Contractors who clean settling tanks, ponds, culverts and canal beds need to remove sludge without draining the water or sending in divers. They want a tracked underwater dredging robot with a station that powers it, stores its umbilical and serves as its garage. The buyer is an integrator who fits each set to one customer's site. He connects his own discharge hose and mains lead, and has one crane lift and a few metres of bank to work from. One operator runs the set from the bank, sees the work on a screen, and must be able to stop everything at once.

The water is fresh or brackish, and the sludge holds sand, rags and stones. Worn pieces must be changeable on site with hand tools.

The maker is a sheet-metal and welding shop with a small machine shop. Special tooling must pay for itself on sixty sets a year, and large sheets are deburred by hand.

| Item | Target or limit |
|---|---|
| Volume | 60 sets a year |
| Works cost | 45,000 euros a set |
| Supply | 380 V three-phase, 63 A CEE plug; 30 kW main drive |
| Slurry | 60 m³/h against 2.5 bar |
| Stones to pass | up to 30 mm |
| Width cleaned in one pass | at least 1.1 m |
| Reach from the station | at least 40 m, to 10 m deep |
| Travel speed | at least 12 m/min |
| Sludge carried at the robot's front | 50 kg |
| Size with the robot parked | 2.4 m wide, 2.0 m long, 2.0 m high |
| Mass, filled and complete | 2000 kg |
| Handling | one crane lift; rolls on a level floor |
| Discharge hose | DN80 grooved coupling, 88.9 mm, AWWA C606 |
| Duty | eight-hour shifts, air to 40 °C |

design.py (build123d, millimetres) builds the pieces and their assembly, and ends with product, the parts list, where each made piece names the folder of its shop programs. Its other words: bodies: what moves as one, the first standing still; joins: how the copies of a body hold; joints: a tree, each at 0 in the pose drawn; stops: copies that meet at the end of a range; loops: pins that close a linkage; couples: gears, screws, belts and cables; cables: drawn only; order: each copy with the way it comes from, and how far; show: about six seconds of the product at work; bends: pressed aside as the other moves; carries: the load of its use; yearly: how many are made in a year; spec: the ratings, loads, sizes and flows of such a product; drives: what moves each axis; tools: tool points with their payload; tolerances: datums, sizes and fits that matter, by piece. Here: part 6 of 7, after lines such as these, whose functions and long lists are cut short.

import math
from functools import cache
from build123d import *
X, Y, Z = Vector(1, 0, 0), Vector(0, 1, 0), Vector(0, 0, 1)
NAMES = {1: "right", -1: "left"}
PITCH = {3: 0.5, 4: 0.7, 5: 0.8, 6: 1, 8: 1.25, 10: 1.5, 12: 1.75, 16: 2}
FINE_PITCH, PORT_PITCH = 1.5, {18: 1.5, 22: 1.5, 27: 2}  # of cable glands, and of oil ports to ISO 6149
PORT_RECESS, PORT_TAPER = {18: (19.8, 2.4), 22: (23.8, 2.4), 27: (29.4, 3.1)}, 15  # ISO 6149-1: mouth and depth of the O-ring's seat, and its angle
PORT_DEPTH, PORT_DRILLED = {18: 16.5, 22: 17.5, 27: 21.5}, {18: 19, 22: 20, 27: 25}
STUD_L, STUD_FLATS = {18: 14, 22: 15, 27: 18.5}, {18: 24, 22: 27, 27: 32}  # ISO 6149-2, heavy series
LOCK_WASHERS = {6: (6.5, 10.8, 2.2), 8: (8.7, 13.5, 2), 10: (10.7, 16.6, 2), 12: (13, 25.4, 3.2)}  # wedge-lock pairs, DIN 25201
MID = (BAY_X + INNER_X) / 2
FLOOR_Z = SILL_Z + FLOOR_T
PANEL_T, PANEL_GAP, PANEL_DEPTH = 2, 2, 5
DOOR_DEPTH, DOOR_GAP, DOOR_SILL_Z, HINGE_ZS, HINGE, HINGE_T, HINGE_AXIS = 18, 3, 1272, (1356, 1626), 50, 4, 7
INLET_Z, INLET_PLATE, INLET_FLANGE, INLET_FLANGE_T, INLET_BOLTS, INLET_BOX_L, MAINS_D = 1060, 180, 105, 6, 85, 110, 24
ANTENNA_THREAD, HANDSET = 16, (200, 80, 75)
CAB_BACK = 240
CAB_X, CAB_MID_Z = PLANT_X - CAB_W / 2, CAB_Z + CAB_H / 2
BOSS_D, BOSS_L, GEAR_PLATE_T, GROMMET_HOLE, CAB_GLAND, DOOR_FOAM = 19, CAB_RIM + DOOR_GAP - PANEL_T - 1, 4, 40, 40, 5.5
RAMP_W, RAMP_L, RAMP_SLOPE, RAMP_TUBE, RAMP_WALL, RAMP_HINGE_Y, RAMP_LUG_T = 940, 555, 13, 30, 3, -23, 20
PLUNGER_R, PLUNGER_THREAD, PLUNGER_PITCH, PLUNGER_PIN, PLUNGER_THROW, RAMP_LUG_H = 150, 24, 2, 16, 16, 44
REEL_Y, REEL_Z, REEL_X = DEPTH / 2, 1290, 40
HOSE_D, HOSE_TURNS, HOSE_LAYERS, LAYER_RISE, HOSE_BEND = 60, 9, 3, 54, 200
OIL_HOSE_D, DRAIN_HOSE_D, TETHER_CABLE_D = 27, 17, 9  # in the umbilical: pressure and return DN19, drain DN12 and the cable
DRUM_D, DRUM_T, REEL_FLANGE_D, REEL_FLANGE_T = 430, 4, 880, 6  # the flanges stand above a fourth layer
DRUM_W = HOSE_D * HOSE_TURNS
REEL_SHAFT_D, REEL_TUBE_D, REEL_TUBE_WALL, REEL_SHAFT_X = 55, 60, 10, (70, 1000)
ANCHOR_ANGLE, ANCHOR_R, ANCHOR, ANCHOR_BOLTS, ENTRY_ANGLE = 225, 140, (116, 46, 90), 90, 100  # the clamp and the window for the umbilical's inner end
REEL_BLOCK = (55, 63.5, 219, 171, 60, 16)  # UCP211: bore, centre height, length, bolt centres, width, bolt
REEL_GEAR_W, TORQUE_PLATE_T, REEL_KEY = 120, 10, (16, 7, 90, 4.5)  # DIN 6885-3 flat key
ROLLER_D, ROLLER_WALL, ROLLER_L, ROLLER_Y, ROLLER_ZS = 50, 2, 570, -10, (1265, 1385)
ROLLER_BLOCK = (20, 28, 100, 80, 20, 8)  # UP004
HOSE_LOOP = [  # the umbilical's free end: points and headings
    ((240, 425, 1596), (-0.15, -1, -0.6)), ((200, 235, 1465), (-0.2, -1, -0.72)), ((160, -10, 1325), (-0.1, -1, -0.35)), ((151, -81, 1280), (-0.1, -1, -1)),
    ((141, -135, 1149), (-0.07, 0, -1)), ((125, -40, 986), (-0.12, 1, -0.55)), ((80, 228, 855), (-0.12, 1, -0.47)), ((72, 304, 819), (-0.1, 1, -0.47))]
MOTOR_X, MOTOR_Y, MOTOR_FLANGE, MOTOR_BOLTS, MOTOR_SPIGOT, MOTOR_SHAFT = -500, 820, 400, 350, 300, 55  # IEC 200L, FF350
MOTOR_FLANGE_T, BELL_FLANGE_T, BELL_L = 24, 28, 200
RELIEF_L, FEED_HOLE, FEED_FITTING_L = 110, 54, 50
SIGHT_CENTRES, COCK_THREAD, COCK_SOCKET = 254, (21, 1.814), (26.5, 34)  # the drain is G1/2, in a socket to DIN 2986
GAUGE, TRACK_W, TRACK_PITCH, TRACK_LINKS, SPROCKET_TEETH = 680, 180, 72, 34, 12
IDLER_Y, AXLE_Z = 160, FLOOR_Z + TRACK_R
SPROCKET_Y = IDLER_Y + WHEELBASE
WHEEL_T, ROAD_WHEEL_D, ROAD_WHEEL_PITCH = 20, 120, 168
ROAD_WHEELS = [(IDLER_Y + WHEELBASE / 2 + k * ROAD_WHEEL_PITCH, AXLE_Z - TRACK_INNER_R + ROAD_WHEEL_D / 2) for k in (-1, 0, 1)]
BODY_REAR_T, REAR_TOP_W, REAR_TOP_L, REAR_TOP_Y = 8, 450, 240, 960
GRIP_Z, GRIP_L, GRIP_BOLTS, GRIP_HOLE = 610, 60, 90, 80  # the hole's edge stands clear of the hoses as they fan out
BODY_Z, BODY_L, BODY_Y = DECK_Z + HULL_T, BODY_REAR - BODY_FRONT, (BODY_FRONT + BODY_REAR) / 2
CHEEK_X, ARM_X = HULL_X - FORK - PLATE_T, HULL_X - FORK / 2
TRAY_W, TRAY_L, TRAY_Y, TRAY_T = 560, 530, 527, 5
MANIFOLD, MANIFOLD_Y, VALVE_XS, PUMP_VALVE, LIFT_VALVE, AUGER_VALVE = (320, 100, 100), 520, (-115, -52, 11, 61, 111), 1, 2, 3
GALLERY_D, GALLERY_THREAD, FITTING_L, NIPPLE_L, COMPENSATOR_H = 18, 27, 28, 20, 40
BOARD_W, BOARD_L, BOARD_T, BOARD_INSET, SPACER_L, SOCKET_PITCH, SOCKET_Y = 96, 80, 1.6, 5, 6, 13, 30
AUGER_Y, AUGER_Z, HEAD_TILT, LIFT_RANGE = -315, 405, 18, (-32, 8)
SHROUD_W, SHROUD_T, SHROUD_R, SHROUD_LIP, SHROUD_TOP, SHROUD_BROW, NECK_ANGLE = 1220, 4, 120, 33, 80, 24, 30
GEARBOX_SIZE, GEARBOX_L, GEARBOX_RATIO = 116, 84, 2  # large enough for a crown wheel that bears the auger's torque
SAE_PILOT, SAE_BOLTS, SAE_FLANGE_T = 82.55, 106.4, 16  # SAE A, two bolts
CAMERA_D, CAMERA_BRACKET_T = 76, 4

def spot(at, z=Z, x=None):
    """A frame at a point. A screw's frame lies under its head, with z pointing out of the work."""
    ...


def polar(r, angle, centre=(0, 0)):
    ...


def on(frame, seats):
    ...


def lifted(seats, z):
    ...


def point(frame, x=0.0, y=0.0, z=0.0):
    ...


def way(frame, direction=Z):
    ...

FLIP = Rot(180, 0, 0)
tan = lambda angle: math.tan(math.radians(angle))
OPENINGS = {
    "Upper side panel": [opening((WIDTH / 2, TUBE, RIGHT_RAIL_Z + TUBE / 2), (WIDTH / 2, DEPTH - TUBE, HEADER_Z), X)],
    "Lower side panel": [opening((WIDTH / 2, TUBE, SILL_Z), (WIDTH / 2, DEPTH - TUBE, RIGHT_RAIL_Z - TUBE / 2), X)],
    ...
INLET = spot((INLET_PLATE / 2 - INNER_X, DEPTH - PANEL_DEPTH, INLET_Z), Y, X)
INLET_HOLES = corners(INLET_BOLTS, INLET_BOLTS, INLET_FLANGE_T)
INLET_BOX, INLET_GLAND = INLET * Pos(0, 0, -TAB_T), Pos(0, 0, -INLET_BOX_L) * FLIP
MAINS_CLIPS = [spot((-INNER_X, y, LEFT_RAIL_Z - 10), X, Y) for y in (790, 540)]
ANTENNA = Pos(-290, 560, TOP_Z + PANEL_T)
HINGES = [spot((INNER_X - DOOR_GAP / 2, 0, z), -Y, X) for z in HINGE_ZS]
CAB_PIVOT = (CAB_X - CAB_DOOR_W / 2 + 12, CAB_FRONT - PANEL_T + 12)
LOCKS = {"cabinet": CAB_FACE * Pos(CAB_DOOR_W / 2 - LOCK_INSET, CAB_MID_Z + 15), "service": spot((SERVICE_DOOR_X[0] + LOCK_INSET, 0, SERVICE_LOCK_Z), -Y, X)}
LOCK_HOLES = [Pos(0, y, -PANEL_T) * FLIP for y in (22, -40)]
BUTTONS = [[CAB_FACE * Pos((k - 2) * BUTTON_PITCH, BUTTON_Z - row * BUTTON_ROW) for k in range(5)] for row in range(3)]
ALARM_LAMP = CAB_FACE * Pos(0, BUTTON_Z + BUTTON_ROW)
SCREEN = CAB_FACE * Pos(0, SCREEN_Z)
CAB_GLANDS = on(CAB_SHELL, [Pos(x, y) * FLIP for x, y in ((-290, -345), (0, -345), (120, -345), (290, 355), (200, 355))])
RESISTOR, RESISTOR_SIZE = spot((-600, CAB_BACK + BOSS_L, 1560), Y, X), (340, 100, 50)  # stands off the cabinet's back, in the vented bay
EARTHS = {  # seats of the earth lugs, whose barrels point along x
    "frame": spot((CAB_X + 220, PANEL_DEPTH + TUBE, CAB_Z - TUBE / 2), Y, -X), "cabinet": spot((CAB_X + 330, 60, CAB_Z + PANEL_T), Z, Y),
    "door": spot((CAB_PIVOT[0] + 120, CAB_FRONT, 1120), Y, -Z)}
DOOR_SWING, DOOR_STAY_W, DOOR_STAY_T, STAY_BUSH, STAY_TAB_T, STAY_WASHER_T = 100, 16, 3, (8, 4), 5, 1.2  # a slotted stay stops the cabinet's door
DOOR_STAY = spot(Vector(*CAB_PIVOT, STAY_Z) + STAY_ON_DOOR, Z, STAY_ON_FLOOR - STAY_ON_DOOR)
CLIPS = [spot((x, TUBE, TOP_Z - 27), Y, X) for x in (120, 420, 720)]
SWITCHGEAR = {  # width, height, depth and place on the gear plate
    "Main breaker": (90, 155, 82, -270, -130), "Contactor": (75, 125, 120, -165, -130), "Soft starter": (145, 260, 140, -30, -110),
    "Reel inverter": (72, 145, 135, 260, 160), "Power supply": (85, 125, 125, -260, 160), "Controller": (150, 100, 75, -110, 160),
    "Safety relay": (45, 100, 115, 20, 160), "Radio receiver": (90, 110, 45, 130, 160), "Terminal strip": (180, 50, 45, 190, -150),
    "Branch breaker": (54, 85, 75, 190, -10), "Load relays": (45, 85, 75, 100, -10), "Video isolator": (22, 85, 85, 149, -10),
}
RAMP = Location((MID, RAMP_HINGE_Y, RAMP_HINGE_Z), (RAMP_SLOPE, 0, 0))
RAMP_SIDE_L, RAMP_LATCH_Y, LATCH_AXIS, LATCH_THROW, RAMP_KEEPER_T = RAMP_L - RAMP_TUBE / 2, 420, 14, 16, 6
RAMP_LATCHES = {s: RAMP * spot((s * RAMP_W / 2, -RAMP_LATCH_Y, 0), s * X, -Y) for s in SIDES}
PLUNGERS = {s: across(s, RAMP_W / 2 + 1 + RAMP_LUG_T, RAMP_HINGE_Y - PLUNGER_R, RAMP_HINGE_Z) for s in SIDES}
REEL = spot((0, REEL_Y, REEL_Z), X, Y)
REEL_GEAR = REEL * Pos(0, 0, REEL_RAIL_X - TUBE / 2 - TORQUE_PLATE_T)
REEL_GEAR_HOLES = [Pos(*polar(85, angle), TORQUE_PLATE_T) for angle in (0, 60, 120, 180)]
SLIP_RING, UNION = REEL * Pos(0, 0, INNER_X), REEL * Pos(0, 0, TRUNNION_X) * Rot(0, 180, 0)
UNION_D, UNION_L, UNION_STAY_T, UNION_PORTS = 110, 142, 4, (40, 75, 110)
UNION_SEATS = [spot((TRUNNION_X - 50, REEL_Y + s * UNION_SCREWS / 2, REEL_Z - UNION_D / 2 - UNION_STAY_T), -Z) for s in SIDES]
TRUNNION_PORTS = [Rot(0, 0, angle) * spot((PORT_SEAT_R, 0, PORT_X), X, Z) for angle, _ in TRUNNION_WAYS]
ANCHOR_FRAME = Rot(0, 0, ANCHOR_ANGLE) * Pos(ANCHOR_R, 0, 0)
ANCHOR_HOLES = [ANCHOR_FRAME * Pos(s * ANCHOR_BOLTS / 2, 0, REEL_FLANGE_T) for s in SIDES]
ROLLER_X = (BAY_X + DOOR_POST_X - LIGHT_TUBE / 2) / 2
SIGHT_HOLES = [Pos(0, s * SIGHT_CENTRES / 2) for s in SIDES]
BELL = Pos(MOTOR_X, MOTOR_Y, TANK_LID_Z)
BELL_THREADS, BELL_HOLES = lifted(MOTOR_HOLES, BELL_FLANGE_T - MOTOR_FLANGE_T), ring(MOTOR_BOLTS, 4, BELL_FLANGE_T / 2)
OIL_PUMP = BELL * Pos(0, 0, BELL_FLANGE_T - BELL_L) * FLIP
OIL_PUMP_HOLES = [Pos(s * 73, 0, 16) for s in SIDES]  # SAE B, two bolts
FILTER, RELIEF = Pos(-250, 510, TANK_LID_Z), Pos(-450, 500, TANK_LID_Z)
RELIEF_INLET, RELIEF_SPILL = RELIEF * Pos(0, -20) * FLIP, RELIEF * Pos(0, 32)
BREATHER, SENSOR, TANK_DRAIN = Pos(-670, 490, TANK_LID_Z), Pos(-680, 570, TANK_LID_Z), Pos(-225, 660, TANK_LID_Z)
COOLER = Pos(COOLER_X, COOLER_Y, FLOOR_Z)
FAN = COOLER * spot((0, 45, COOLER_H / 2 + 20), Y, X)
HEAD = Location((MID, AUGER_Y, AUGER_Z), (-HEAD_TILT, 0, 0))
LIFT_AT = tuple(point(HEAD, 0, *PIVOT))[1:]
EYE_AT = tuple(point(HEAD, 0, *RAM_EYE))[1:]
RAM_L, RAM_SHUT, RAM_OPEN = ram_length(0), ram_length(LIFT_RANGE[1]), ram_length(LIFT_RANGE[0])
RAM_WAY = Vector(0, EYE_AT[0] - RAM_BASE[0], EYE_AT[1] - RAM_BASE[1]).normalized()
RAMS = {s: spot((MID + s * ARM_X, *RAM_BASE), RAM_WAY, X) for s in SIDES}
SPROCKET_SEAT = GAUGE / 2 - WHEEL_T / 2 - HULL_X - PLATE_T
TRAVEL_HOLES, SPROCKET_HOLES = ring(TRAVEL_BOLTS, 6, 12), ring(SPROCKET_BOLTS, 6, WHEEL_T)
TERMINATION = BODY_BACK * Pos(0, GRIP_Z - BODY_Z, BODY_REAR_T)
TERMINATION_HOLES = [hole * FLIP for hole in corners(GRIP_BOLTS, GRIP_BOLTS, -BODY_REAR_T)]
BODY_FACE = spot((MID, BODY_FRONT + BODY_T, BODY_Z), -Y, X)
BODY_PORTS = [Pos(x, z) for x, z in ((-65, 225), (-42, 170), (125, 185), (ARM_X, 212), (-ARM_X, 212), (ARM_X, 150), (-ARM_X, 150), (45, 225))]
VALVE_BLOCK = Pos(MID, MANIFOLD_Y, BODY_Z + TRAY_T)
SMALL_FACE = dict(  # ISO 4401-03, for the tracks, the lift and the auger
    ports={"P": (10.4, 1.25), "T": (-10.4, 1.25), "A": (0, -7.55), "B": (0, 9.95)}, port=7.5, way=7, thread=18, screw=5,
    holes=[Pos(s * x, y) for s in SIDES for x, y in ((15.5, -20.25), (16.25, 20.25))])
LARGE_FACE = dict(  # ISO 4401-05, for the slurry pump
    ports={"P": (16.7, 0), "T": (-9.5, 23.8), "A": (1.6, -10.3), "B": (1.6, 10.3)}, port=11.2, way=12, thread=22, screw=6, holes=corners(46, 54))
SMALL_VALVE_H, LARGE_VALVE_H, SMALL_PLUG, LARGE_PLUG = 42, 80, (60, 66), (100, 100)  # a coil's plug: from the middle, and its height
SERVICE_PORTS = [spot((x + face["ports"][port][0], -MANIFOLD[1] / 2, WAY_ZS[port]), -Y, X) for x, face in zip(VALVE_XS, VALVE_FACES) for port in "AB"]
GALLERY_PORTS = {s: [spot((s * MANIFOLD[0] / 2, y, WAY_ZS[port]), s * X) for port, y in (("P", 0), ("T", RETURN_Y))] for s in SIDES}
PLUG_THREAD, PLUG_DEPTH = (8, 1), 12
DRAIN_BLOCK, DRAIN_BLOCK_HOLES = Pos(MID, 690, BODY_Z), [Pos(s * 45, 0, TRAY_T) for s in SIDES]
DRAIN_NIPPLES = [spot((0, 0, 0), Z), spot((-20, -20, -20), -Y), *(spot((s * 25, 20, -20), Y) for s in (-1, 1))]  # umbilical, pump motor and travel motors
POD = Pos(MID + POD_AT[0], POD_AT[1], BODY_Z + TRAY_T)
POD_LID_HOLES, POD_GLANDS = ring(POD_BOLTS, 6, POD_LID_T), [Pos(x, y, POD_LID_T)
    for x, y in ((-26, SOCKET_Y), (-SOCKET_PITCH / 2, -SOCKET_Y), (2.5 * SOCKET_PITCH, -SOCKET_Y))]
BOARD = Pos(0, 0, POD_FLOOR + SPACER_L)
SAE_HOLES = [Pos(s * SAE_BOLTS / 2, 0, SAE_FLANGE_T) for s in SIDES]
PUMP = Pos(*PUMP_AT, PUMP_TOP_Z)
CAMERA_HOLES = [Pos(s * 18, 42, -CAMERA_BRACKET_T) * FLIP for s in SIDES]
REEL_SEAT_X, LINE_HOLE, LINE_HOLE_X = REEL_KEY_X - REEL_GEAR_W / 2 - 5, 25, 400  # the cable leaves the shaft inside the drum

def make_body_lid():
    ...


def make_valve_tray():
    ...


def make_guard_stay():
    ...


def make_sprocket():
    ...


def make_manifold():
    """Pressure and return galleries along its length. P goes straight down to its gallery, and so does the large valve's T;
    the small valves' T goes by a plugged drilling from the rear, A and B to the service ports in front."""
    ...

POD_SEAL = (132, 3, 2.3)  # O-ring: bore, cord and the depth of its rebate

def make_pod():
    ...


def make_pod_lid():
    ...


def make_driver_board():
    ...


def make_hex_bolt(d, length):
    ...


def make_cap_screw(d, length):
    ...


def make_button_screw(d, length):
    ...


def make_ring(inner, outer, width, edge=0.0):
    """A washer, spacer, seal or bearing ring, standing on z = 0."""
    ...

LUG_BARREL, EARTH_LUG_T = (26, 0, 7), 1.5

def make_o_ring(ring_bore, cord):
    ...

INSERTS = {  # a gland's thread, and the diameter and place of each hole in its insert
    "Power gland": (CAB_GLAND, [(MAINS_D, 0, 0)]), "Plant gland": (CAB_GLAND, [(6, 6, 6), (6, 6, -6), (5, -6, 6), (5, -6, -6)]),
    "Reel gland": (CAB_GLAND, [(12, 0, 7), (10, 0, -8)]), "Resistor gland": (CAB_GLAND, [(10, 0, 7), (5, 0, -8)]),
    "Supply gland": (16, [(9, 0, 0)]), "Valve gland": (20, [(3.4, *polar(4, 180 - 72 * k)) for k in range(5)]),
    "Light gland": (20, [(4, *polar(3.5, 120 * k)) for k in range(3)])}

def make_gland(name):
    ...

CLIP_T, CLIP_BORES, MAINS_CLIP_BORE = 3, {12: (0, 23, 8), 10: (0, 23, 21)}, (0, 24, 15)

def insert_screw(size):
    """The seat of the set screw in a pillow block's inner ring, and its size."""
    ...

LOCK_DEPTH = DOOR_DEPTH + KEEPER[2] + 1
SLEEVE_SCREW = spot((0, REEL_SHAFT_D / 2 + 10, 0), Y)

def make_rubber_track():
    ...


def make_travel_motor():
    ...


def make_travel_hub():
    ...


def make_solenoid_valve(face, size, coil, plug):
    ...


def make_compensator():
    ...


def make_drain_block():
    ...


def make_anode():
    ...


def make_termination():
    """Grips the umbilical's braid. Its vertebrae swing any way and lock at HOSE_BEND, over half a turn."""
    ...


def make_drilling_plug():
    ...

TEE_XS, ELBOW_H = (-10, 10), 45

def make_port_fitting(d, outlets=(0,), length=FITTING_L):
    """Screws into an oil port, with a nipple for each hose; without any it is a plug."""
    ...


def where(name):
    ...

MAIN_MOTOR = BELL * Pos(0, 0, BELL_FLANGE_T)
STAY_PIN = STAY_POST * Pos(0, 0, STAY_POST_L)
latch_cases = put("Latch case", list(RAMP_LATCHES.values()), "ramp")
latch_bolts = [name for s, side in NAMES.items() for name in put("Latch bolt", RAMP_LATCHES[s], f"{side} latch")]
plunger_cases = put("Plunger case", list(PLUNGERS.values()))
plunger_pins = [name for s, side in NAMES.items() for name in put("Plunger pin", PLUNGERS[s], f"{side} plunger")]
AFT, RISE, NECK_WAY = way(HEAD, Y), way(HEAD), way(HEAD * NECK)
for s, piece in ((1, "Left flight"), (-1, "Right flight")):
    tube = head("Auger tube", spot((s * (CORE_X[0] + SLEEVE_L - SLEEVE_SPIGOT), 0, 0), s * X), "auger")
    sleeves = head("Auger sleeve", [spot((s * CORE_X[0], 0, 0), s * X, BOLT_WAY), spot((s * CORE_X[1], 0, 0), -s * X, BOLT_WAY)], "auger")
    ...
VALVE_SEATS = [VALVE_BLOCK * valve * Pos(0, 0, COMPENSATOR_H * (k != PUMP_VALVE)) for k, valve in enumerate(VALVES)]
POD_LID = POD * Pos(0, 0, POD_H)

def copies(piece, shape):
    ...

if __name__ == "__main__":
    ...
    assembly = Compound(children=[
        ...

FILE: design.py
        *copies("Hex bolt M10x150", make_hex_bolt(10, 150)),  # Hex bolt M10x150
        *copies("Travel motor", make_travel_motor()),  # Travel motor
        *copies("Travel hub", make_travel_hub()),  # Travel hub
        *copies("Lock washer M10", make_ring(*LOCK_WASHERS[10])),  # Lock washer M10
        *copies("Cap screw M10x25", make_cap_screw(10, 25)),  # Cap screw M10x25
        *copies("Sprocket", make_sprocket()),  # Sprocket
        *copies("Cap screw M10x35", make_cap_screw(10, 35)),  # Cap screw M10x35
        *copies("Guard stay", make_guard_stay()),  # Guard stay
        *copies("Lock washer M12", make_ring(*LOCK_WASHERS[12])),  # Lock washer M12
        *copies("Hex bolt M12x30", make_hex_bolt(12, 30)),  # Hex bolt M12x30
        *copies("Rubber track", make_rubber_track()),  # Rubber track
        *copies("Manifold", make_manifold()),  # Manifold
        *copies("Drilling plug", make_drilling_plug()),  # Drilling plug
        *copies("Gallery plug", make_port_fitting(GALLERY_THREAD, ())),  # Gallery plug
        *copies("Gallery fitting", make_port_fitting(GALLERY_THREAD)),  # Gallery fitting
        *copies("Service fitting", make_port_fitting(SMALL_FACE["thread"])),  # Service fitting
        *copies("Twin fitting", make_port_fitting(SMALL_FACE["thread"], TEE_XS)),  # Twin fitting
        *copies("Pump fitting", make_port_fitting(LARGE_FACE["thread"])),  # Pump fitting
        *copies("Solenoid valve", make_solenoid_valve(SMALL_FACE, (46, 62, SMALL_VALVE_H), 38, SMALL_PLUG)),  # Solenoid valve
        *copies("Auger valve", make_solenoid_valve(SMALL_FACE, (46, 62, SMALL_VALVE_H), 38, SMALL_PLUG)),  # Auger valve
        *copies("Pump valve", make_solenoid_valve(LARGE_FACE, (70, 102, LARGE_VALVE_H), 60, LARGE_PLUG)),  # Pump valve
        *copies("Pressure compensator", make_compensator()),  # Pressure compensator
        *copies("Cap screw M5x90", make_cap_screw(5, 90)),  # Cap screw M5x90
        *copies("Cap screw M6x90", make_cap_screw(6, 90)),  # Cap screw M6x90
        *copies("Pod", make_pod()),  # Pod
        *copies("Board spacer", make_ring(3.2, 6, SPACER_L)),  # Board spacer
        *copies("Driver board", make_driver_board()),  # Driver board
        *copies("Cap screw M3x12", make_cap_screw(3, 12)),  # Cap screw M3x12
        *copies("Pod seal", make_o_ring(*POD_SEAL[:2])),  # Pod seal
        *copies("Pod lid", make_pod_lid()),  # Pod lid
        *copies("Supply gland", make_gland("Supply gland")),  # Supply gland
        *copies("Valve gland", make_gland("Valve gland")),  # Valve gland
        *copies("Light gland", make_gland("Light gland")),  # Light gland
        *copies("Valve tray", make_valve_tray()),  # Valve tray
        *copies("Drain block", make_drain_block()),  # Drain block
        *copies("Anode", make_anode()),  # Anode
        *copies("Umbilical termination", make_termination()),  # Umbilical termination
        *copies("Body lid", make_body_lid()),  # Body lid
        *copies("Button screw M6x10", make_button_screw(6, 10)),  # Button screw M6x10
        *copies("Hose band", make_ring(HOSE_D - 0.6, HOSE_D + 1.4, 8)),  # Hose band
    ])

BLACK, BLUE, YELLOW, WHITE, TANK_BLUE = "#18191b paint", "#0d73d1 paint", "#f6a70c paint", "#efefe7 paint", "#10307a paint"
STEEL, SHEET, STAINLESS = "mild steel S235", "steel DC01", "stainless steel 304"
MADE = [
    (STEEL, BLACK, ["Left post", "Right post", "Rear post", "Base rail", "Front top rail", "Rear top rail", "Cross rail", "Front divider", "Rear divider", "Cabinet rail",
        "Left rail", "Left reel rail", "Right reel rail", "Rail sleeve", "Door post", "Brace", "Inlet plate", "Handset tray",
                    "Gusset", "Ramp keeper", "Panel tab", "Castor plate", "Bay floor", "Plant floor", "Track guide", "Roller bracket", "Door keeper",
                    "Ramp nose", "Ramp rib", "Tread plate",
                    "Reel shaft", "Reel drum", "Reel flange", "Torque plate", "Union stay", "Wheel hub", "Road wheel disc", "Idler disc"]),
    ("aluminium 5754", BLUE, [*OPENINGS, "Surround", "Roof", "Plant roof", "Hood", "Service door"]),
    (SHEET, WHITE, ["Cabinet shell", "Cabinet floor", "Cabinet top", "Cabinet rim", "Cabinet door"]),
    (STEEL, WHITE, ["Weld boss", "Cabinet keeper", "Stay tab", "Door corner"]),
    (STEEL, TANK_BLUE, ["Tank base", "Tank wall", "Hatch wall", "Hatch ring", "Hatch cover", "Tank rim", "Tank lid", "Spill pipe"]),
    (STEEL, "zinc steel", ["Gear plate", "Door stay"]),
    (STEEL, YELLOW, ["Hull", "Deck", "Side plate", "Cheek", "Body front", "Body rear", "Body side", "Body lid", "Rear top", "Lamp shelf", "Tension lug", "Track guard",
        "Left body side", "Hose tray", "Guard stay", "Valve tray", "Shroud", "End plate", "Shroud rib",
                     "Lift arm", "Arm boss", "Ram lug", "Skid lug", "Suction box", "Cleanout cover", "Camera bracket"]),
    ("structural steel S355", BLACK, ["Lifting lug", "Reel trunnion", "Ramp lug", "Ramp side"]),
    ("structural steel S355", YELLOW, ["Suction plate"]),
    ("wear steel 450 HB", YELLOW, ["Wear plate", "Volute", "Pump cover", "Head skid", "Floor lip", "Lip seat"]),
    ("alloy steel 42CrMo4", "blackened steel", ["Impeller"]),
    ("steel C45", "#f2d03a paint", ["Pump column"]),
    ("wear steel 450 HB", BLACK, ["Sprocket"]),
    (STAINLESS, "stainless steel", ["Lock tongue", "Stay post", "Roller tube", "Roller journal", "Head rail", "Rail post", "Rail cap", "Auger tube", "Auger sleeve",
        "Left flight", "Right flight", "Auger stub", "End housing", "End cap", "Axle", "Seal collar",
                                    "Pivot pin", "Pin flag", "Pump shaft", "Pump coupling", "Seal housing", "Motor seat", "Rail stay",
                                    "Riser flange", "Riser tube", "Outlet ferrule"]),
    ("phosphor bronze", "bronze", ["Pivot bush"]),
    ("aluminium 6061-T6", "aluminium", ["Manifold", "Pod", "Pod lid"]),
    ("rubber NBR", "black rubber", ["Tank gasket", "Hatch gasket"]),
    ("FR4", "green", ["Driver board"]),
]
STANDARDS = {"Hex bolt": "ISO4017", "Cap screw": "ISO4762", "Button screw": "ISO7380", "Set screw": "ISO4026", "Lock nut": "ISO7040", "Nut": "ISO4032",
    "Clinch nut": "CLINCH"}


def tapped(seats, d, depth, pitch=None, male=False):
    return [{"male": male, "d": d, "pitch": pitch or PITCH[d], "from": list(seat.position), "to": list(point(seat, 0, 0, -depth))} for seat in seats]


def threaded(d, pitch, top, bottom, male=True):
    return [{"male": male, "d": d, "pitch": pitch, "from": [0, 0, top], "to": [0, 0, bottom]}]


def stud_thread(d):
    return threaded(d, PORT_PITCH[d], -PORT_RECESS[d][1] - 0.5, -STUD_L[d])


def bought(name, finish, grams, threads=None, material=None):
    return {"bought": name, "finish": finish, "grams": grams, **({"threads": threads} if threads else {}), **({"material": material} if material else {})}


def unit(name, **parts):
    """The fixed and moving parts of one bought unit."""
    return {piece.replace("_", " "): bought(name, *words) for piece, words in parts.items()}


GREY, DARK, RED, STEELY = "grey plastic", "black plastic", "#d01c1c paint", "stainless steel"
BUTTON_THREAD = threaded(22, 1, 0, -22)
BOUGHT = {
    **unit("heavy castor 70 mm with brake, 800 kg", Castor_fork=("zinc steel", 1100), Castor_wheel=("black plastic", 450)),
    **unit("three-phase motor 380 V 30 kW 1470 rpm, IEC 200L V1", Main_motor=("#3d5a80 paint", 170000), Main_motor_rotor=("steel", 75000)),
    **unit("pressure-compensated piston oil pump 55 cm3 20 MPa, SAE B, with suction strainer", Oil_pump=("cast iron", 21000), Oil_pump_shaft=("steel", 1870)),
    "Bell housing": bought("bell housing PK400 for SAE B", "aluminium", 7500,
        tapped(on(BELL.inverse() * OIL_PUMP, lifted(OIL_PUMP_HOLES, -16)), 12, 20) + tapped(BELL_THREADS, 16, BELL_FLANGE_T), "aluminium"),
    "Sight gauge": bought("oil sight gauge 254 with thermometer, on two hollow bolts M12 with seals", "aluminium", 380, tapped(SIGHT_HOLES, 12, 22, male=True)),
    "Drain socket": bought("weld socket DIN 2986 G1/2", TANK_BLUE, 60, threaded(*COCK_THREAD, COCK_SOCKET[1], 0, False), STEEL),
    "Drain cock": bought("ball cock G1/2 with hose tail and cap", "brass", 220, threaded(*COCK_THREAD, 0, -14)),
    "Jaw coupling": bought("jaw coupling size 55, keyed 55 and 25.4", "cast iron", 5500),
    "Return filter": bought("tank-top return filter 25 um 160 L/min", "aluminium", 2600),
    "Relief block": bought("relief valve 21 MPa with unloading solenoid 24 V 20 W", "blackened steel", 6200,
        tapped([RELIEF.inverse() * RELIEF_INLET], GALLERY_THREAD, PORT_DEPTH[GALLERY_THREAD], PORT_PITCH[GALLERY_THREAD])),
    "Tank breather": bought("filler breather M20", DARK, 150, threaded(20, 2.5, 0, -14)),
    "Drain fitting": bought("tank fitting M20 with dip tube", "zinc steel", 180, threaded(20, 2.5, 0, -14)), "Lid spacer": bought("spacer 8.4x16x2.5", STEELY, 3),
    "Tank sensor": bought("oil level and temperature sensor 24 V, M20", STEELY, 300, threaded(20, 2.5, 0, -14)),
    **unit("oil cooler 14 kW in air at 40 C, with fan motor 24 V 120 W", Oil_cooler=("#202225 paint", 22500), Cooler_fan=(DARK, 900)),
    **unit("helical bevel gearbox 150:1 with brake motor 380 V 1.1 kW and multi-turn encoder, hollow shaft 55",
        Reel_gearmotor=("#2c3440 paint", 48000, tapped(lifted(REEL_GEAR_HOLES, -TORQUE_PLATE_T), 10, 20)), Reel_gear_quill=("steel", 6200)),
    **unit("pillow block bearing UCP211", Reel_pillow_block=(BLACK, 2700), Reel_bearing_insert=("steel", 700, tapped([insert_screw(REEL_BLOCK)[0]], 8, 10))),
    **unit("pillow block bearing UP004", Roller_pillow_block=(BLACK, 170), Roller_bearing_insert=("steel", 60, tapped([insert_screw(ROLLER_BLOCK)[0]], 5, 6))),
    **unit("through-bore slip ring 55 mm, 8 ways 15 A", Slip_ring_stator=("aluminium", 1500),
        Slip_ring_rotor=("aluminium", 700, tapped([Pos(0, 0, 17) * SLEEVE_SCREW], 8, 10))),
    **unit("hydraulic rotary union, face mounted, 3 passages 15 mm, 21 MPa", Union_stator=("zinc steel", 7500, tapped(on(UNION.inverse(), lifted(UNION_SEATS, -UNION_STAY_T)), 8, 16)),
        Union_rotor=("steel", 3200)),
    "Umbilical": bought("umbilical hose 60 mm, 50 m, with aramid braid for 15 kN: pressure and return DN19, drain DN12 and cable", "black rubber", 150000, material="rubber"),
    "Umbilical clamp": bought("heavy pipe clamp DIN 3015-2 for 60 mm, with base and cover plates", DARK, 1100,
        tapped(on(ANCHOR_FRAME.inverse(), lifted(ANCHOR_HOLES, -REEL_FLANGE_T)), 12, 26)),
    **{f"Port elbow M{d}": bought(f"adjustable elbow hose adaptor ISO 6149 M{d}x{PORT_PITCH[d]} with seal", "zinc steel", grams, stud_thread(d))
        for d, grams in ((27, 260), (22, 170))},
    "Hose band": bought("stainless cable tie 8 x 250", STEELY, 8),
    "Reel key": bought("flat key DIN 6885 16x7x90", "steel", 75), "Pump key": bought("parallel key DIN 6885 6x6x28", STEELY, 8),
    "Main breaker": bought("earth-leakage circuit breaker 380 V 63 A", GREY, 1400), "Branch breaker": bought("circuit breaker 380 V 10 A, three poles", GREY, 370),
    "Contactor": bought("contactor 380 V 65 A, coil 24 V", GREY, 1000),
    "Soft starter": bought("soft starter 380 V 30 kW with overload and phase-sequence protection", DARK, 4200),
    "Reel inverter": bought("vector inverter 380 V 1.5 kW with RS-485, encoder input, torque limit, brake chopper and output, and safe torque off", DARK, 1100),
    "Load relays": bought("relay module 24 V, three contacts of 16 A DC", GREY, 250),
    "Power supply": bought("power supply 380 V to 24 V 20 A, adjustable to 28 V", "aluminium", 1600),
    "Controller": bought("PLC 24 V, 24 inputs, 16 outputs, two RS-485 ports", GREY, 500), "Safety relay": bought("safety relay 24 V", "yellow plastic", 300),
    "Radio receiver": bought("radio remote receiver 24 V, 868 MHz, with antenna socket and stop contacts", DARK, 350),
    "Terminal strip": bought("terminal strip with earth bar and fuses", GREY, 450), "Mains inlet": bought("CEE appliance inlet 400 V 63 A, IP67", "red plastic", 600),
    "Inlet box": bought("die-cast back box for a CEE inlet, IP67, with gasket and M40 entry", "aluminium", 950,
        tapped(lifted(INLET_HOLES, -INLET_FLANGE_T), 5, 16) + tapped([INLET_GLAND], CAB_GLAND, 8, FINE_PITCH), "aluminium"),
    "Mains clip": bought("cable clip 24", DARK, 6, material="PA6"),
    "Braking resistor": bought("braking resistor 300 ohm 1000 W in a finned case, IP65, with thermal switch", "aluminium", 3400),
    "Video isolator": bought("video isolating transformer, twisted pair to 75 ohm", GREY, 120),
    "Antenna": bought("dome antenna 868 MHz, IP67, with M16 stud and coaxial lead", DARK, 160, threaded(ANTENNA_THREAD, FINE_PITCH, 0, -14)),
    "Antenna nut": bought("thin nut M16x1.5", "brass", 9, threaded(ANTENNA_THREAD, FINE_PITCH, 5, 0, False)),
    "Handset": bought("radio remote handset 868 MHz with two joysticks, stop and its own battery, IP65", "yellow plastic", 1100),
    "Green button": bought("button head 22 mm, green", "#11885a plastic", 25, BUTTON_THREAD),
    "Black button": bought("button head 22 mm, black", "#2a2c2e plastic", 25, BUTTON_THREAD),
    "Red button": bought("button head 22 mm, red", "#b5151c plastic", 25, BUTTON_THREAD),
    "Stop button": bought("latching emergency stop head 22 mm", "#d0151c plastic", 45, BUTTON_THREAD),
    "Contact block": bought("contact block 24 V with LED and ring nut M22", DARK, 35, threaded(22, 1, 0, -21, False)),
    "Screen": bought("touch screen 10 inch 24 V with video input", "#1d1f21 plastic", 1100),
    **unit("cabinet handle lock with key and detent", Lock_case=("chrome", 110, tapped(lifted(LOCK_HOLES, -PANEL_T), 4, 8.5)),
        Lock_handle=("chrome", 90, tapped([Pos(0, 0, -LOCK_DEPTH - 2.8) * FLIP], 5, 14))),
    **unit("cabinet hinge 50 x 50", Frame_hinge_leaf=(BLACK, 45), Door_hinge_leaf=(BLACK, 35)),
    "Door pivot": bought("door pivot screw M8 with dog point", STEELY, 13, threaded(8, 1.25, 0, 1 - BOSS_L - PANEL_T)),
    **{piece: bought(f"cable gland M{d} IP68, insert for {' + '.join(f'{way[0]:g}' for way in ways)}", GREY, round(d * d / 25), threaded(d, FINE_PITCH, 0, -8))
        for piece, (d, ways) in INSERTS.items()},
    "Gland nut": bought("gland nut M40", GREY, 8, threaded(CAB_GLAND, FINE_PITCH, 5, 0, False)),
    "Door seal": bought("self-adhesive door seal, EPDM foam", "black rubber", 40, material="foam"),
    "Cable clip": bought("twin cable clip 12 and 10", DARK, 6, material="PA6"),
    "Stay bush": bought("spacer 5.3x8x4", STEELY, 1), "Stay washer": bought("large washer 5.3x15x1.2", STEELY, 1),
    "Shaft grommet": bought("rubber end grommet 40 for a cable of 8", "black rubber", 18, material="rubber"),
    "Earth stud": {"bought": "STUD M6x12", "finish": WHITE}, "Earth lug": bought("ring terminal M6", "brass", 5),
    "Body grommet": bought("rubber grommet 40 for 3 mm sheet", "black rubber", 8, material="rubber"),
    **unit("weld-on spring bolt 10 mm with pull ring", Latch_case=(BLACK, 45, None, STEEL), Latch_bolt=(STEELY, 100)),
    **unit("spring index plunger M24x2, steel pin 16, with rest position", Plunger_case=(STEELY, 105, threaded(PLUNGER_THREAD, PLUNGER_PITCH, 0, -RAMP_LUG_T)),
        Plunger_pin=("blackened steel", 130)),
    "Rubber track": bought("rubber track 180 x 72 x 34", "black rubber", 24000, material="rubber"),
    **unit("hydraulic travel motor 8 cm3 with planetary reducer 30:1, face seal, drained case and spring brake, and counterbalance valve", Travel_motor=("#26282b paint", 12000),
        Travel_hub=("#26282b paint", 7000, tapped(lifted(SPROCKET_HOLES, SPROCKET_SEAT - WHEEL_T), 10, 18))),
    **unit("hydraulic cylinder 40/25, 21 MPa, with pilot check valve", Ram_barrel=(RED, 2300), Ram_rod=("chrome", 1700)),
    **unit("spiral bevel gearbox 2:1, size 116, 350 N m, peak 520, sealed, stainless, through shaft 30 in 17-4PH", Auger_gearbox=(STEELY, 8500, tapped(lifted(SAE_HOLES, SHROUD_R - SAE_FLANGE_T), 12, 16)),
        Gearbox_shaft=(STEELY, 1500), Gearbox_input=("steel", 700)),
    **unit("hydraulic orbital motor 100 cm3, SAE A, with high-pressure shaft seal and cross-port relief 16 MPa", Auger_motor=("#26282b paint", 4500),
        Auger_motor_shaft=("steel", 1300)),
    **unit("hydraulic piston motor 23 cm3, SAE A, with anti-cavitation valve", Pump_motor=("aluminium", 3600), Pump_motor_shaft=("steel", 750)),
    "Bearing outer ring": {"bought": "BEARING 6205"}, "Bearing inner ring": {"bought": "BEARING 6205"},
    "Circlip": {**bought("circlip DIN 471 25x1.2, stainless", STEELY, 2), "flexible": True},
    "Wheel seal": bought("cassette seal 35x52x10 NBR, with labyrinth and hardened sleeve", "black rubber", 35, material="rubber NBR"),
    "Auger seal": bought("cassette seal 30x47x12 NBR, with labyrinth and hardened sleeve", "black rubber", 35, material="rubber NBR"),
    **unit("double mechanical seal cartridge 30, SiC on SiC, for an oil chamber", Pump_seal=(STEELY, 330), Pump_seal_sleeve=(STEELY, 150)),
    **unit("double-row angular contact ball bearing 3306-2RS", Thrust_outer_ring=("steel", 370), Thrust_inner_ring=("steel", 160)),
    "Oil plug": bought("taper screw plug DIN 906 M8x1", STEELY, 3, threaded(*PLUG_THREAD, 0, -8)),
    "Riser band": bought("wrap-round pipe clamp 80, rubber lined", "black rubber", 600, material="rubber"),
    **{piece: {"bought": f"ORING {size}", "material": "rubber NBR"}
        for piece, size in (("Pod seal", "132x3"), ("Axle seal", "25x2"), ("Housing seal", "58x2"), ("Column seal", "72x2"), ("Pilot seal", "82x2"), ("Seat seal", "84x2"))},
    **{f"Lock washer M{d}": bought(f"wedge-lock washer pair M{d}", STEELY, round(0.006 * (outer ** 2 - inner ** 2) * t))
        for d, (inner, outer, t) in LOCK_WASHERS.items()},
    "Fitted bolt M12x65": bought("fitted hex bolt M12x65 A4-80, plain for 48", STEELY, 75, threaded(12, 1.75, -48, -65)),
    "Pin washer": bought("large washer 8.4x32x3", STEELY, 17), "Board spacer": bought("spacer 3.2x6x6", "white plastic", 1, material="PA6"),
    "Drilling plug": bought("screw plug M8x1 with seal", STEELY, 6, threaded(*PLUG_THREAD, 0, -8)),
    **{piece: bought(f"{name} ISO 6149 M{d}x{PORT_PITCH[d]} with seal", STEELY, grams, stud_thread(d)) for piece, name, d, grams in (
        ("Gallery plug", "screw plug", GALLERY_THREAD, 110), ("Gallery fitting", "hose adaptor", GALLERY_THREAD, 130),
        ("Pump fitting", "hose adaptor", LARGE_FACE["thread"], 90), ("Service fitting", "hose adaptor", SMALL_FACE["thread"], 65),
        ("Twin fitting", "adjustable twin hose adaptor", SMALL_FACE["thread"], 120), ("Feed fitting", "long hose adaptor", GALLERY_THREAD, 220))},
    **{piece: bought(f"proportional directional valve ISO 4401-{size}, {flow} L/min at 1 MPa, 24 V 20 W, submersible", "#33363a paint", grams)
        for piece, size, flow, grams in (("Solenoid valve", "03", 8, 2000), ("Auger valve", "03", 16, 2000), ("Pump valve", "05", 75, 5800))},
    "Pressure compensator": bought("sandwich pressure compensator ISO 4401-03, 1 MPa", "#33363a paint", 1000),

    "Drain block": bought("drain collector with four hose nipples", "aluminium", 450, tapped(lifted(DRAIN_BLOCK_HOLES, -TRAY_T), 8, 16), "aluminium"),
    "Anode": bought("bolt-on aluminium anode 120x40x20", "aluminium", 220, material="aluminium"),
    "Grease nipple": bought("angled grease nipple DIN 71412 C, M6", STEELY, 7, threaded(6, 1, 0, -5)),
    "Lamp": bought("underwater LED lamp 24 V 10 W", STEELY, 450, threaded(10, 1.5, 0, -20)),
    "Camera": bought("underwater camera 24 V 5 W, IP68, with balanced video output for twisted pair", STEELY, 900, tapped(lifted(CAMERA_HOLES, -CAMERA_BRACKET_T), 5, 10)),
    "Umbilical termination": bought("umbilical grip 60, 15 kN, with vertebra bend restrictor R200 over 180 degrees", BLACK, 6000,
        tapped(lifted(TERMINATION_HOLES, -BODY_REAR_T), 10, 20)),
    "Riser elbow": bought("weld elbow 80 x 3, R100", STEELY, 900, material=STAINLESS),
}


def hinge(name, on_body, at, axis=X, **words):
    return {"name": name, "type": "hinge", "on": on_body, "moves": words.pop("moves", name), "at": list(at), "axis": list(axis), **words}


OUT = 1900  # the vehicle has left the bay and cleared the ramp
joints = [
    {"name": "travel", "type": "slide", "on": "station", "moves": "vehicle", "at": [MID, BODY_Y, FLOOR_Z], "axis": [0, -1, 0], "range": [0, OUT], "lifts_off": True,
        "comes_out": True},
    hinge("lift", "vehicle", (MID, *LIFT_AT), -X, moves="head", range=list(LIFT_RANGE), after={"travel": 600}),
    hinge("auger", "head", HEAD.position), hinge("auger motor shaft", "head", HEAD.position, NECK_WAY), hinge("impeller", "head", (HEAD * PUMP).position, RISE),
    hinge("reel", "station", point(REEL, 0, 0, MID)), *(hinge(f"guide roller {k + 1}", "station", (ROLLER_X, ROLLER_Y, z)) for k, z in enumerate(ROLLER_ZS)),
    hinge("power shaft", "station", MAIN_MOTOR.position, Z), hinge("fan", "station", FAN.position, Y),
    # The ramp's plungers drop into it at 13, level, which it reaches with the vehicle parked; its bolts drop into their keepers at 103
    hinge("ramp", "station", RAMP.position, -X, range=[0, 106], holds_by="hand",
        after={"travel": OUT, **{f"{side} {catch}": throw for side in NAMES.values() for catch, throw in (("latch", LATCH_THROW), ("plunger", PLUNGER_THROW))}}),
    hinge("cabinet door", "station", (*CAB_PIVOT, CAB_MID_Z), -Z, range=[0, DOOR_SWING], after={"cabinet lock": 90}, holds_by="hand"),
    hinge("door stay", "cabinet door", DOOR_STAY.position, Z),
    hinge("service door", "station", point(HINGES[0], 0, 0, HINGE_AXIS), Z, range=[0, 170], after={"service lock": 90}, holds_by="hand"),
    *(hinge(f"{name} lock", f"{name} door", frame.position, Y, range=[0, 90], holds_by=[f"Lock case-{k + 1}", f"Lock handle-{k + 1}"])
        for k, (name, frame) in enumerate(LOCKS.items())),
]
loops = [{"between": ["door stay", "station"], "type": "slot", "at": list(STAY_PIN.position), "axis": [0, 0, 1], "along": list(way(DOOR_STAY, X))}]
couples, drives = [], []
for k, (s, side) in enumerate(NAMES.items()):
    joints += [
        hinge(f"{side} sprocket", "vehicle", (MID + s * GAUGE / 2, SPROCKET_Y, AXLE_Z)), hinge(f"{side} idler", "vehicle", (MID + s * GAUGE / 2, IDLER_Y, AXLE_Z)),
        *(hinge(f"{side} road wheel {n + 1}", "vehicle", (MID + s * GAUGE / 2, *at)) for n, at in enumerate(ROAD_WHEELS)),
        hinge(f"{side} ram", "vehicle", RAMS[s].position),
        {"name": f"{side} ram rod", "type": "slide", "on": f"{side} ram", "moves": f"{side} ram rod", "at": list(RAMS[s].position), "axis": list(RAM_WAY),
            "range": [RAM_SHUT - RAM_L, RAM_OPEN - RAM_L]},
        {"name": f"{side} latch", "type": "slide", "on": "ramp", "moves": f"{side} latch", "at": list(point(RAMP_LATCHES[s], 0, 0, LATCH_AXIS)),
            "axis": list(way(RAMP_LATCHES[s], X)), "range": [0, LATCH_THROW],
         "holds_by": [latch_cases[k], latch_bolts[k]]},
        {"name": f"{side} plunger", "type": "slide", "on": "station", "moves": f"{side} plunger", "at": list(PLUNGERS[s].position), "axis": list(s * X),
            "range": [0, PLUNGER_THROW], "holds_by": [plunger_cases[k], plunger_pins[k]]}]
    loops.append({"between": [f"{side} ram rod", "head"], "at": [MID + s * ARM_X, *EYE_AT], "axis": [1, 0, 0]})
    couples.append({"follows": f"{side} idler", "drive": f"{side} sprocket", "between": [f"Idler disc-{k + 1}", f"Sprocket-{k + 1}"], "belt": f"Rubber track-{k + 1}"})
    drives.append({"joint": f"{side} sprocket", "by": [f"Travel motor-{k + 1}", f"Travel hub-{k + 1}"], "rated": 450, "peak": 600, "speed": 105, "brake": True})
couples.append({"follows": "auger motor shaft", "drive": "auger", "ratio": GEARBOX_RATIO, "between": ["Gearbox input-1", "Gearbox shaft-1"], "unit": True})
drives += [
    {"joint": "lift", "by": ["Ram barrel-1", "Ram rod-1"], "rated": 4150, "peak": 5350, "speed": 10, "brake": True},
    {"joint": "auger", "by": ["Auger motor-1", "Auger motor shaft-1"], "rated": 330, "peak": 420, "speed": 360},
    {"joint": "impeller", "by": ["Pump motor-1", "Pump motor shaft-1"], "rated": 52, "peak": 66, "speed": 15600},
    {"joint": "reel", "by": ["Reel gearmotor-1", "Reel gear quill-1"], "rated": 700, "peak": 1100, "speed": 58, "brake": True},
    {"joint": "power shaft", "by": ["Main motor-1", "Main motor rotor-1"], "rated": 195, "peak": 430, "speed": 8820},
    {"joint": "fan", "by": ["Oil cooler-1", "Cooler fan-1"], "rated": 0.4, "peak": 0.8, "speed": 13200}]

# Supply rails
#   380 V, three phases, 61 A: mains inlet > earth-leakage breaker 63 A > contactor > soft starter > main motor (57 A, 4 x 16 mm2);
#               main breaker > branch breaker 10 A > inverter > reel motor (2.7 A), its brake and its encoder (hybrid cable), and > 24 V supply.
#               The reel runs by speed and leaves the umbilical slack: it pays out ahead of the tracks, and winds only while its button is held.
#               The encoder's count stops it with two turns left on the drum, and winding in with the parked loop still out, so that it cannot
#               draw the umbilical tight on a vehicle in or near the bay. Inverter's chopper > braking resistor (1000 W; the reel gives 950 at most),
#               whose thermal switch trips the inverter through the same cable.
#               The oil pump runs one way only, so the soft starter refuses to start on a site supply whose phases are reversed.
#   Earth: inlet > earth bar > a core to each motor, and a wire to a lug of its own on the cabinet, its door and the frame, to which the inlet's plate is welded.
#   24 V, 20 A, set to 26 V, which keeps the coils at both ends of the umbilical within 10 per cent of 24 V:
#               supply > controller, safety relay, soft starter, radio receiver, screen and buttons (2.5 A);
#               supply > load relays (16 A each; the controller feeds only their coils) > fuses of the terminal strip > cooler fan (5 A, 10 A to start),
#               unloading valve (0.8 A), and slip ring > umbilical (2 x 2.5 mm2, RS-485 and a video pair) > driver board (5 A).
#               The oil level and temperature sensor and RS-485 go from the terminal strip to the controller, the video pair through its isolator to the screen.
#   Commands: handset > antenna on the roof > coaxial lead > radio receiver > controller; controller <> inverter by RS-485 (run, direction, speed and
#               torque limit; count and faults back); controller <> soft starter (start; running and overload contacts back); controller > load relays.
#   Driver board (7 A fuse) > a 2 A fuse to each socket > five proportional valves (0.8 A a coil) and two lamps (0.8 A together), each by a switch
#               that limits a short circuit's current and shuts down when hot. The camera (0.2 A) has a 0.5 A fuse and no switch: its negative stays
#               on the board's ground, and its balanced video pair ends on the isolator's transformer, so that no supply current can return along it.
#               The pair crosses the board from the camera's four-way socket to the umbilical's six-way plug, whose screw terminals take 2.5 mm2.
#               The board measures its supply and corrects the coils' duty for it.
#   Oil, 77 L/min at 20 MPa: pump > relief valve > rotary union > trunnion > umbilical > manifold; back through cooler and filter.
#               The valves feed, from the left: left track, slurry pump (62 L/min), lift cylinders, auger (13 L/min), right track.
#               Each small valve has a pressure compensator, so that its flow follows its spool alone: 8 L/min at full stroke, 4.2 for a track's top speed.
#               The umbilical takes 1.6 MPa out and back, the pump's valve 0.7, the manifold 0.4, and hoses, union, cooler and filter 1: 16.3 are left,
#               and the pump's motor needs 15.4. The cases of the pump's motor and the travel motors drain to the tank at 0.12 MPa.
# The stop button, or the handset's through the receiver, opens the safety relay, which drops the contactor, the inverter's torque enable (the reel brakes)
# and the load relays of the unloading valve and the vehicle.
# Leads that run together are drawn as one cable
cables = []
HOSE, BRAID, LEAD, EARTH = "black rubber", "stainless steel", "grey plastic", "#9bbf1e plastic"


def route(body, d, *corners):
    """Points and headings along straight runs on one body, with the corners rounded."""
    corners = [Vector(corner) for corner in corners]
    legs = [b - a for a, b in zip(corners, corners[1:])]
    needs = [0, *(3.4 * d * tan(a.get_angle(b) / 2) for a, b in zip(legs, legs[1:])), 0]
    stops = []
    for k, leg in enumerate(legs):
        heading, fits = leg.normalized(), leg.length > needs[k] + needs[k + 1] + 2
        ends = (corners[k] + heading * needs[k], corners[k + 1] - heading * needs[k + 1]) if fits else (corners[k] + leg * needs[k] / (needs[k] + needs[k + 1]),)
        stops += [[body, list(end), list(heading)] for end in ends]
    return stops


def stop(body, at, heading):
    return [[body, list(Vector(at)), list(Vector(heading).normalized())]]


def cable(d, finish, *parts):
    cables.append({"d": d, "finish": finish, "through": sum(parts, [])})


def laid(body, d, finish, *corners):
    cable(d, finish, route(body, d, *corners))


def terminal(device, x, end, y=185):
    """A point on the upper (1) or lower (-1) terminals of a device in the cabinet."""
    return Vector(where(f"{device}-1").position.X + x, y, where(f"{device}-1").position.Z + end * SWITCHGEAR[device][1] / 2)


def link(d, finish, a, b, level):
    """From terminal to terminal, by way of a level run."""
    laid("station", d, finish, a, (a.X, a.Y, level), (b.X, b.Y, level), b)


# In the cabinet
MAINS_PORT, MOTOR_PORT, PLANT_PORT, REEL_PORT, RESISTOR_PORT = (gland.position for gland in CAB_GLANDS)
first, second = (point(clip, *MAINS_CLIP_BORE) for clip in MAINS_CLIPS)
laid("station", MAINS_D, HOSE, point(INLET, 0, 0, -45), point(INLET_BOX * INLET_GLAND, 0, 0, 85), first + 45 * Y, second - 45 * Y, MAINS_PORT + 90 * Y, MAINS_PORT - 90 * Y,
    terminal("Main breaker", -20, -1, CAB_BACK - 90))
link(15, LEAD, terminal("Main breaker", 0, 1), terminal("Contactor", 0, 1), 1300)
link(14, LEAD, terminal("Contactor", 0, -1, 170), terminal("Soft starter", -35, -1, 170), 990)
laid("station", MAINS_D, HOSE, terminal("Soft starter", 30, -1, 150), MOTOR_PORT - 90 * Y, (MOTOR_PORT.X, MOTOR_Y - 275, MOTOR_PORT.Z))
link(8, LEAD, terminal("Main breaker", 25, 1, 202), terminal("Branch breaker", 0, 1, 202), 1352)
link(6, LEAD, terminal("Branch breaker", 10, -1, 175), terminal("Reel inverter", -12, -1, 175), 1205)
link(6, LEAD, terminal("Reel inverter", -22, -1, 150), terminal("Power supply", 0, -1, 150), 1352)
link(6, LEAD, terminal("Power supply", 0, 1), terminal("Controller", -30, 1), 1550)
link(5, LEAD, terminal("Controller", 40, 1), terminal("Safety relay", -10, 1), 1530)
link(5, LEAD, terminal("Controller", 20, 1, 200), terminal("Radio receiver", 0, 1, 200), 1545)
link(5, LEAD, terminal("Safety relay", -10, -1, 165), terminal("Contactor", 25, 1, 165), 1350)
link(5, LEAD, terminal("Safety relay", 10, -1, 165), terminal("Reel inverter", 0, -1, 165), 1350)
link(8, LEAD, terminal("Controller", 40, -1), terminal("Terminal strip", -60, 1), 1365)
link(6, LEAD, terminal("Power supply", 25, -1, 192), terminal("Load relays", -12, 1, 192), 1358)
link(5, LEAD, terminal("Controller", 60, -1, 175), terminal("Load relays", 10, 1, 175), 1378)
link(8, LEAD, terminal("Load relays", 0, -1, 200), terminal("Terminal strip", -30, 1, 200), 1200)
link(5, LEAD, terminal("Controller", 62, 1, 172), terminal("Reel inverter", -28, 1, 172), 1560)
laid("station", 6, LEAD, terminal("Controller", 20, -1, 178), terminal("Soft starter", -60, 1, 178))
link(5, LEAD, terminal("Power supply", -20, -1, 135), terminal("Soft starter", -30, 1, 135), 1345)
link(5, LEAD, terminal("Safety relay", 0, -1, 140), terminal("Load relays", 0, 1, 183), 1342)
link(5, LEAD, terminal("Radio receiver", -25, 1, 188), terminal("Safety relay", 12, 1, 188), 1530)
laid("station", 5, LEAD, terminal("Terminal strip", -41, 1, 187), terminal("Video isolator", 0, -1, 187))
link(6, EARTH, terminal("Main breaker", 30, -1, 195), terminal("Terminal strip", -20, -1, 195), 1010)
EARTH_ENDS = {name: point(seat, *LUG_BARREL) for name, seat in EARTHS.items()}
start, end = terminal("Terminal strip", 70, -1), EARTH_ENDS["cabinet"]
laid("station", 6, EARTH, start, (start.X, start.Y, 960), end + 45 * Y, end)
gland, end = PLANT_PORT + Vector(6, 0, -6), EARTH_ENDS["frame"]
laid("station", 6, EARTH, terminal("Terminal strip", -40, -1), gland - 55 * Y, gland + 70 * Y, (gland.X, gland.Y + 70, end.Z), (gland.X, end.Y, end.Z), end)
start, end = terminal("Terminal strip", 10, -1), EARTH_ENDS["door"]
cable(6, EARTH, route("station", 6, start, (start.X, start.Y, 1020), (start.X, 110, 1000), (CAB_PIVOT[0], 110, 1000), (CAB_PIVOT[0], 60, 935),
    (CAB_PIVOT[0] + 40, 35, 935)), route("cabinet door", 6, end - 60 * Z, end))
DOOR_LEADS = [("Controller", -68, point(ALARM_LAMP, 0, 0, -48)), ("Controller", -60, point(BUTTONS[0][0], 0, -10, -48)),
              ("Controller", -52, point(BUTTONS[1][0], 0, -10, -48)), ("Controller", -44, point(BUTTONS[2][0], 0, -10, -48)),
              ("Safety relay", 10, point(BUTTONS[2][4], 0, -17, -48)), ("Controller", -36, point(SCREEN, 0, 0, -40)), ("Video isolator", 0, point(SCREEN, 0, -30, -40))]
for k, (device, x, end) in enumerate(DOOR_LEADS):
    start, hang, level = terminal(device, x, 1, 158), Vector(CAB_PIVOT[0] - 20, 50 + 7 * k, 1040), 1600 + 7 * k
    rise, row = Vector(CAB_PIVOT[0] + 70 + 7 * k, end.Y + 2.5, 1040), end + 2.5 * Y
    cable(5, LEAD, route("station", 5, start, (start.X, start.Y, level), (hang.X, hang.Y, level), hang), route("cabinet door", 5, rise, (rise.X, rise.Y, row.Z), row))
for row in (BUTTONS[0], BUTTONS[1], BUTTONS[2][:4]):
    for a, b in zip(row, row[1:]):
        laid("cabinet door", 5, LEAD, point(a, 15, 8, -40), point(b, -15, 8, -40))

# To the braking resistor and the antenna
gland, end = RESISTOR_PORT - 7 * Z, point(RESISTOR, RESISTOR_SIZE[0] / 2, 0, RESISTOR_SIZE[2] / 2)
laid("station", 10, HOSE, terminal("Reel inverter", -10, 1, 150), gland - 90 * Y, gland + 95 * Y, (gland.X, gland.Y + 95, end.Z), end + 60 * X, end)
start, gland, end = terminal("Radio receiver", 30, 1, 195), RESISTOR_PORT + 8 * Z, point(ANTENNA, 0, 0, -14)
laid("station", 5, HOSE, start, start + 70 * Z, gland - 45 * Y, gland + 95 * Y, (end.X, end.Y, gland.Z + 30), end)

# To the power pack and the reel
for d, x, z, *rest in ((6, 6, 6, (-361.5, 345, 946), point(FAN, 0, 0, 150), point(FAN, 0, 0, 120)),
                       (5, -6, 6, (-373.5, 478, 946), point(RELIEF, 0, -22, 190), point(RELIEF, 0, -22, 120)),
                       (5, -6, -6, (-373.5, 310, 934), (-373.5, 310, 870), (-680, 310, 870), point(SENSOR, 0, 0, 158), point(SENSOR, 0, 0, 65))):
    laid("station", d, HOSE, terminal("Terminal strip", x + z / 2 - 70, -1), PLANT_PORT + Vector(x, 185 - CAB_BACK, z), *rest)
REEL_TERMINALS, SLIP_TERMINALS = point(REEL_GEAR, -235, 228, -60), point(SLIP_RING, 0, 67.5, 40)
for d, aside, start, drop, end in ((12, -7, [terminal("Reel inverter", 23, 1, 170), REEL_PORT + Vector(0, -70, -7)], 830, REEL_TERMINALS),
                                   (10, 8, [terminal("Terminal strip", 80, 1, 190), (-218, 190, 1220), (-165, 190, 1300), (-165, 150, 1560),
                                       REEL_PORT + Vector(10, -100, 8), REEL_PORT + Vector(0, -40, 8)], 805, SLIP_TERMINALS)):
    _, y, z = point(CLIPS[0], *CLIP_BORES[d])  # along the front top rail, clear of the reel
    back = REEL_PORT + Vector(0, 105, aside)
    laid("station", d, HOSE, *start, back, (aside - 30, back.Y, back.Z), (aside - 30, 200, z), (aside - 30, y, z), (drop, y, z), (drop, end.Y / 2, z - 45 + 2 * aside),
        (end.X, end.Y, z - 45 + 2 * aside), end)


def on_reel(r, angle, x, onward=0.0, leftward=0.0, outward=0.0):
    """A point of the reel, with a heading that is made up of three: onward round the axis, toward the trunnion, and outward."""
    frame = REEL * Rot(0, 0, angle) * Pos(r, 0, x)
    return stop("reel", frame.position, way(frame, (outward, -onward, -leftward)))


# The umbilical's inner end dives through the drum's window to its clamp; from there its hoses go to the trunnion's elbows, and its cable through the shaft
CORES = [(OIL_HOSE_D, 14, 0), (OIL_HOSE_D, -14, 0), (DRAIN_HOSE_D, 0, -20), (TETHER_CABLE_D, 0, 16)]  # pressure, return, drain and cable, and their places
TAIL_R, CLAMP_X = 190, REEL_X + DRUM_W - ANCHOR[2] / 2
TAIL_BEND, TAIL_END = REEL * ANCHOR_FRAME * Pos(-TAIL_R, ANCHOR[1] / 2, CLAMP_X), REEL * ANCHOR_FRAME * spot((0, -ANCHOR[1] / 2 - 10, CLAMP_X), -Y, Z)
cable(HOSE_D, HOSE, *(stop("reel", point(TAIL_BEND, *polar(TAIL_R, angle), x), way(TAIL_BEND, (*polar(1, angle - 90), 0))) for angle, x in ((155, 15), (80, 8), (0, 0))),
    stop("reel", TAIL_END.position, way(TAIL_END)))
tails = [stop("reel", point(TAIL_END, x, y), way(TAIL_END)) for _, x, y in CORES]
bends = [on_reel(150, 140, 520, 1, 0.4) + on_reel(125, 50, 370, 1, 1.1), on_reel(150, 160, 440, 0.35, 1, -0.05) + on_reel(105, 165, 240, -0.2, 1, -0.25), on_reel(185, 155, 490, 1, 0.7) + on_reel(150, 105, 330, 0.4, 1, -0.35)]
for (d, _, _), tail, bend, seat in zip(CORES, tails, bends, on(REEL, TRUNNION_PORTS)):
    cable(d, HOSE, tail, bend, route("reel", d, point(seat, FITTING_L + 60, 0, ELBOW_H), point(seat, FITTING_L, 0, ELBOW_H)))
cable(TETHER_CABLE_D - 1, HOSE, tails[3], on_reel(95, 130, 520, 1, 0.4, -0.2), route("reel", TETHER_CABLE_D - 1, point(REEL, 0, 85, LINE_HOLE_X + 50), point(REEL, 0, 75, LINE_HOLE_X - 4),
    point(REEL, 0, 0, LINE_HOLE_X - 4), point(REEL, 0, 0, REEL_SHAFT_X[1] + 29), point(REEL, REEL_SHAFT_D / 2, 0, REEL_SHAFT_X[1] + 29)))
RETURN_PORT, DRAIN_PORT, PRESSURE_PORT = (point(UNION, UNION_D / 2 + 18, 0, z) for z in UNION_PORTS)
laid("station", 26, HOSE, point(OIL_PUMP, 0, 100, 110), point(OIL_PUMP, 0, 150, 110), point(RELIEF_INLET, 0, 0, 282), point(RELIEF_INLET, 0, 0, FEED_FITTING_L))
laid("station", 26, HOSE, point(RELIEF, 0, -RELIEF_L / 2, 30), point(RELIEF, 0, -150, 30), (-430, 360, 1120), PRESSURE_PORT - 167 * Y, PRESSURE_PORT)
laid("station", 28, HOSE, RETURN_PORT, RETURN_PORT - 210 * Y, point(COOLER, 190, 160, 420), point(COOLER, 190, 45, 420))
laid("station", 28, HOSE, point(COOLER, -190, 45, 490), point(COOLER, -190, 145, 490), point(FILTER, 0, -215, 42), point(FILTER, 0, -75, 42))
laid("station", 14, HOSE, DRAIN_PORT, DRAIN_PORT - 87 * Y, (-210, 440, 930), point(TANK_DRAIN, 0, 0, 200), point(TANK_DRAIN, 0, 0, 65))

# The umbilical comes off the top of the reel, hangs slack from the rollers back to the tray on the vehicle's left side, and turns through the bend restrictor into the grip.
RESTRICTOR = [TERMINATION * Pos(HOSE_BEND, 0, GRIP_L) * Rot(0, angle, 0) * Pos(-HOSE_BEND, 0) for angle in range(180, 0, -30)]
cable(HOSE_D, HOSE, *(stop("station", at, heading) for at, heading in HOSE_LOOP), *(stop("vehicle", frame.position, -way(frame)) for frame in RESTRICTOR),
    route("vehicle", HOSE_D, point(TERMINATION, 0, 0, GRIP_L), point(TERMINATION, 0, 0, 20)))

# In the vehicle's body
GRIPPED = [point(TERMINATION, x, y, 20) for _, x, y in CORES]
DRAINS = [point(DRAIN_BLOCK * seat, 0, 0, 20) for seat in DRAIN_NIPPLES]
for start, seat, (ahead, aside, rise) in zip(GRIPPED, on(VALVE_BLOCK, GALLERY_PORTS[-1]), ((92, 115, -55), (118, 88, 6))):
    turn, bend = start - ahead * Y + max(rise, 0) * Z, point(seat, 0, 0, FITTING_L + aside)
    laid("vehicle", OIL_HOSE_D, HOSE, start, turn, (bend.X, turn.Y + 12, start.Z + rise), bend, point(seat, 0, 0, FITTING_L))
laid("vehicle", DRAIN_HOSE_D, HOSE, GRIPPED[2], DRAINS[0] + 60 * Z, DRAINS[0])
SUPPLY_GLAND, VALVE_GLAND, LIGHT_GLAND = (point(POD_LID * gland) for gland in POD_GLANDS)
SOCKET_Z = point(POD * BOARD).Z + BOARD_T + 7
laid("vehicle", TETHER_CABLE_D, HOSE, GRIPPED[3], GRIPPED[3] - 50 * Y, SUPPLY_GLAND + 110 * Z, (SUPPLY_GLAND.X, SUPPLY_GLAND.Y, SOCKET_Z))
for k, valve in enumerate(VALVE_SEATS):
    socket, neck = Vector(POD.position.X + (k - 2.5) * SOCKET_PITCH, VALVE_GLAND.Y, SOCKET_Z), VALVE_GLAND + Vector(INSERTS["Valve gland"][1][k][1:])
    reach, height = LARGE_PLUG if k == PUMP_VALVE else SMALL_PLUG
    rear, front = point(valve, 0, reach, height), point(valve, 0, -reach, height)
    cable(3.4, HOSE, stop("vehicle", socket, Z), route("vehicle", 3.4, neck - 16 * Z, (neck.X, neck.Y, rear.Z + 30 + 4 * k), rear + (30 + 4 * k) * Z, rear))
    laid("vehicle", 3.4, HOSE, rear - 15 * Y - 8 * Z, front + 15 * Y - 8 * Z)


def service(valve, half, x=0.0, ahead=55):
    """From the fitting in a service port of the manifold, straight ahead."""
    nipple = point(VALVE_BLOCK * SERVICE_PORTS[2 * valve + half], x, 0, FITTING_L)
    return nipple, nipple - ahead * Y


def port(k, x=0.0, z=0.0, inside=45):
    """Through a grommet in the body's front."""
    return point(BODY_FACE * BODY_PORTS[k], x, z, -inside), point(BODY_FACE * BODY_PORTS[k], x, z, 12)


def from_socket(k):
    neck = LIGHT_GLAND + Vector(INSERTS["Light gland"][1][k][1:])
    return (neck.X, neck.Y, SOCKET_Z), (neck.X, neck.Y, 740 + 6 * k)
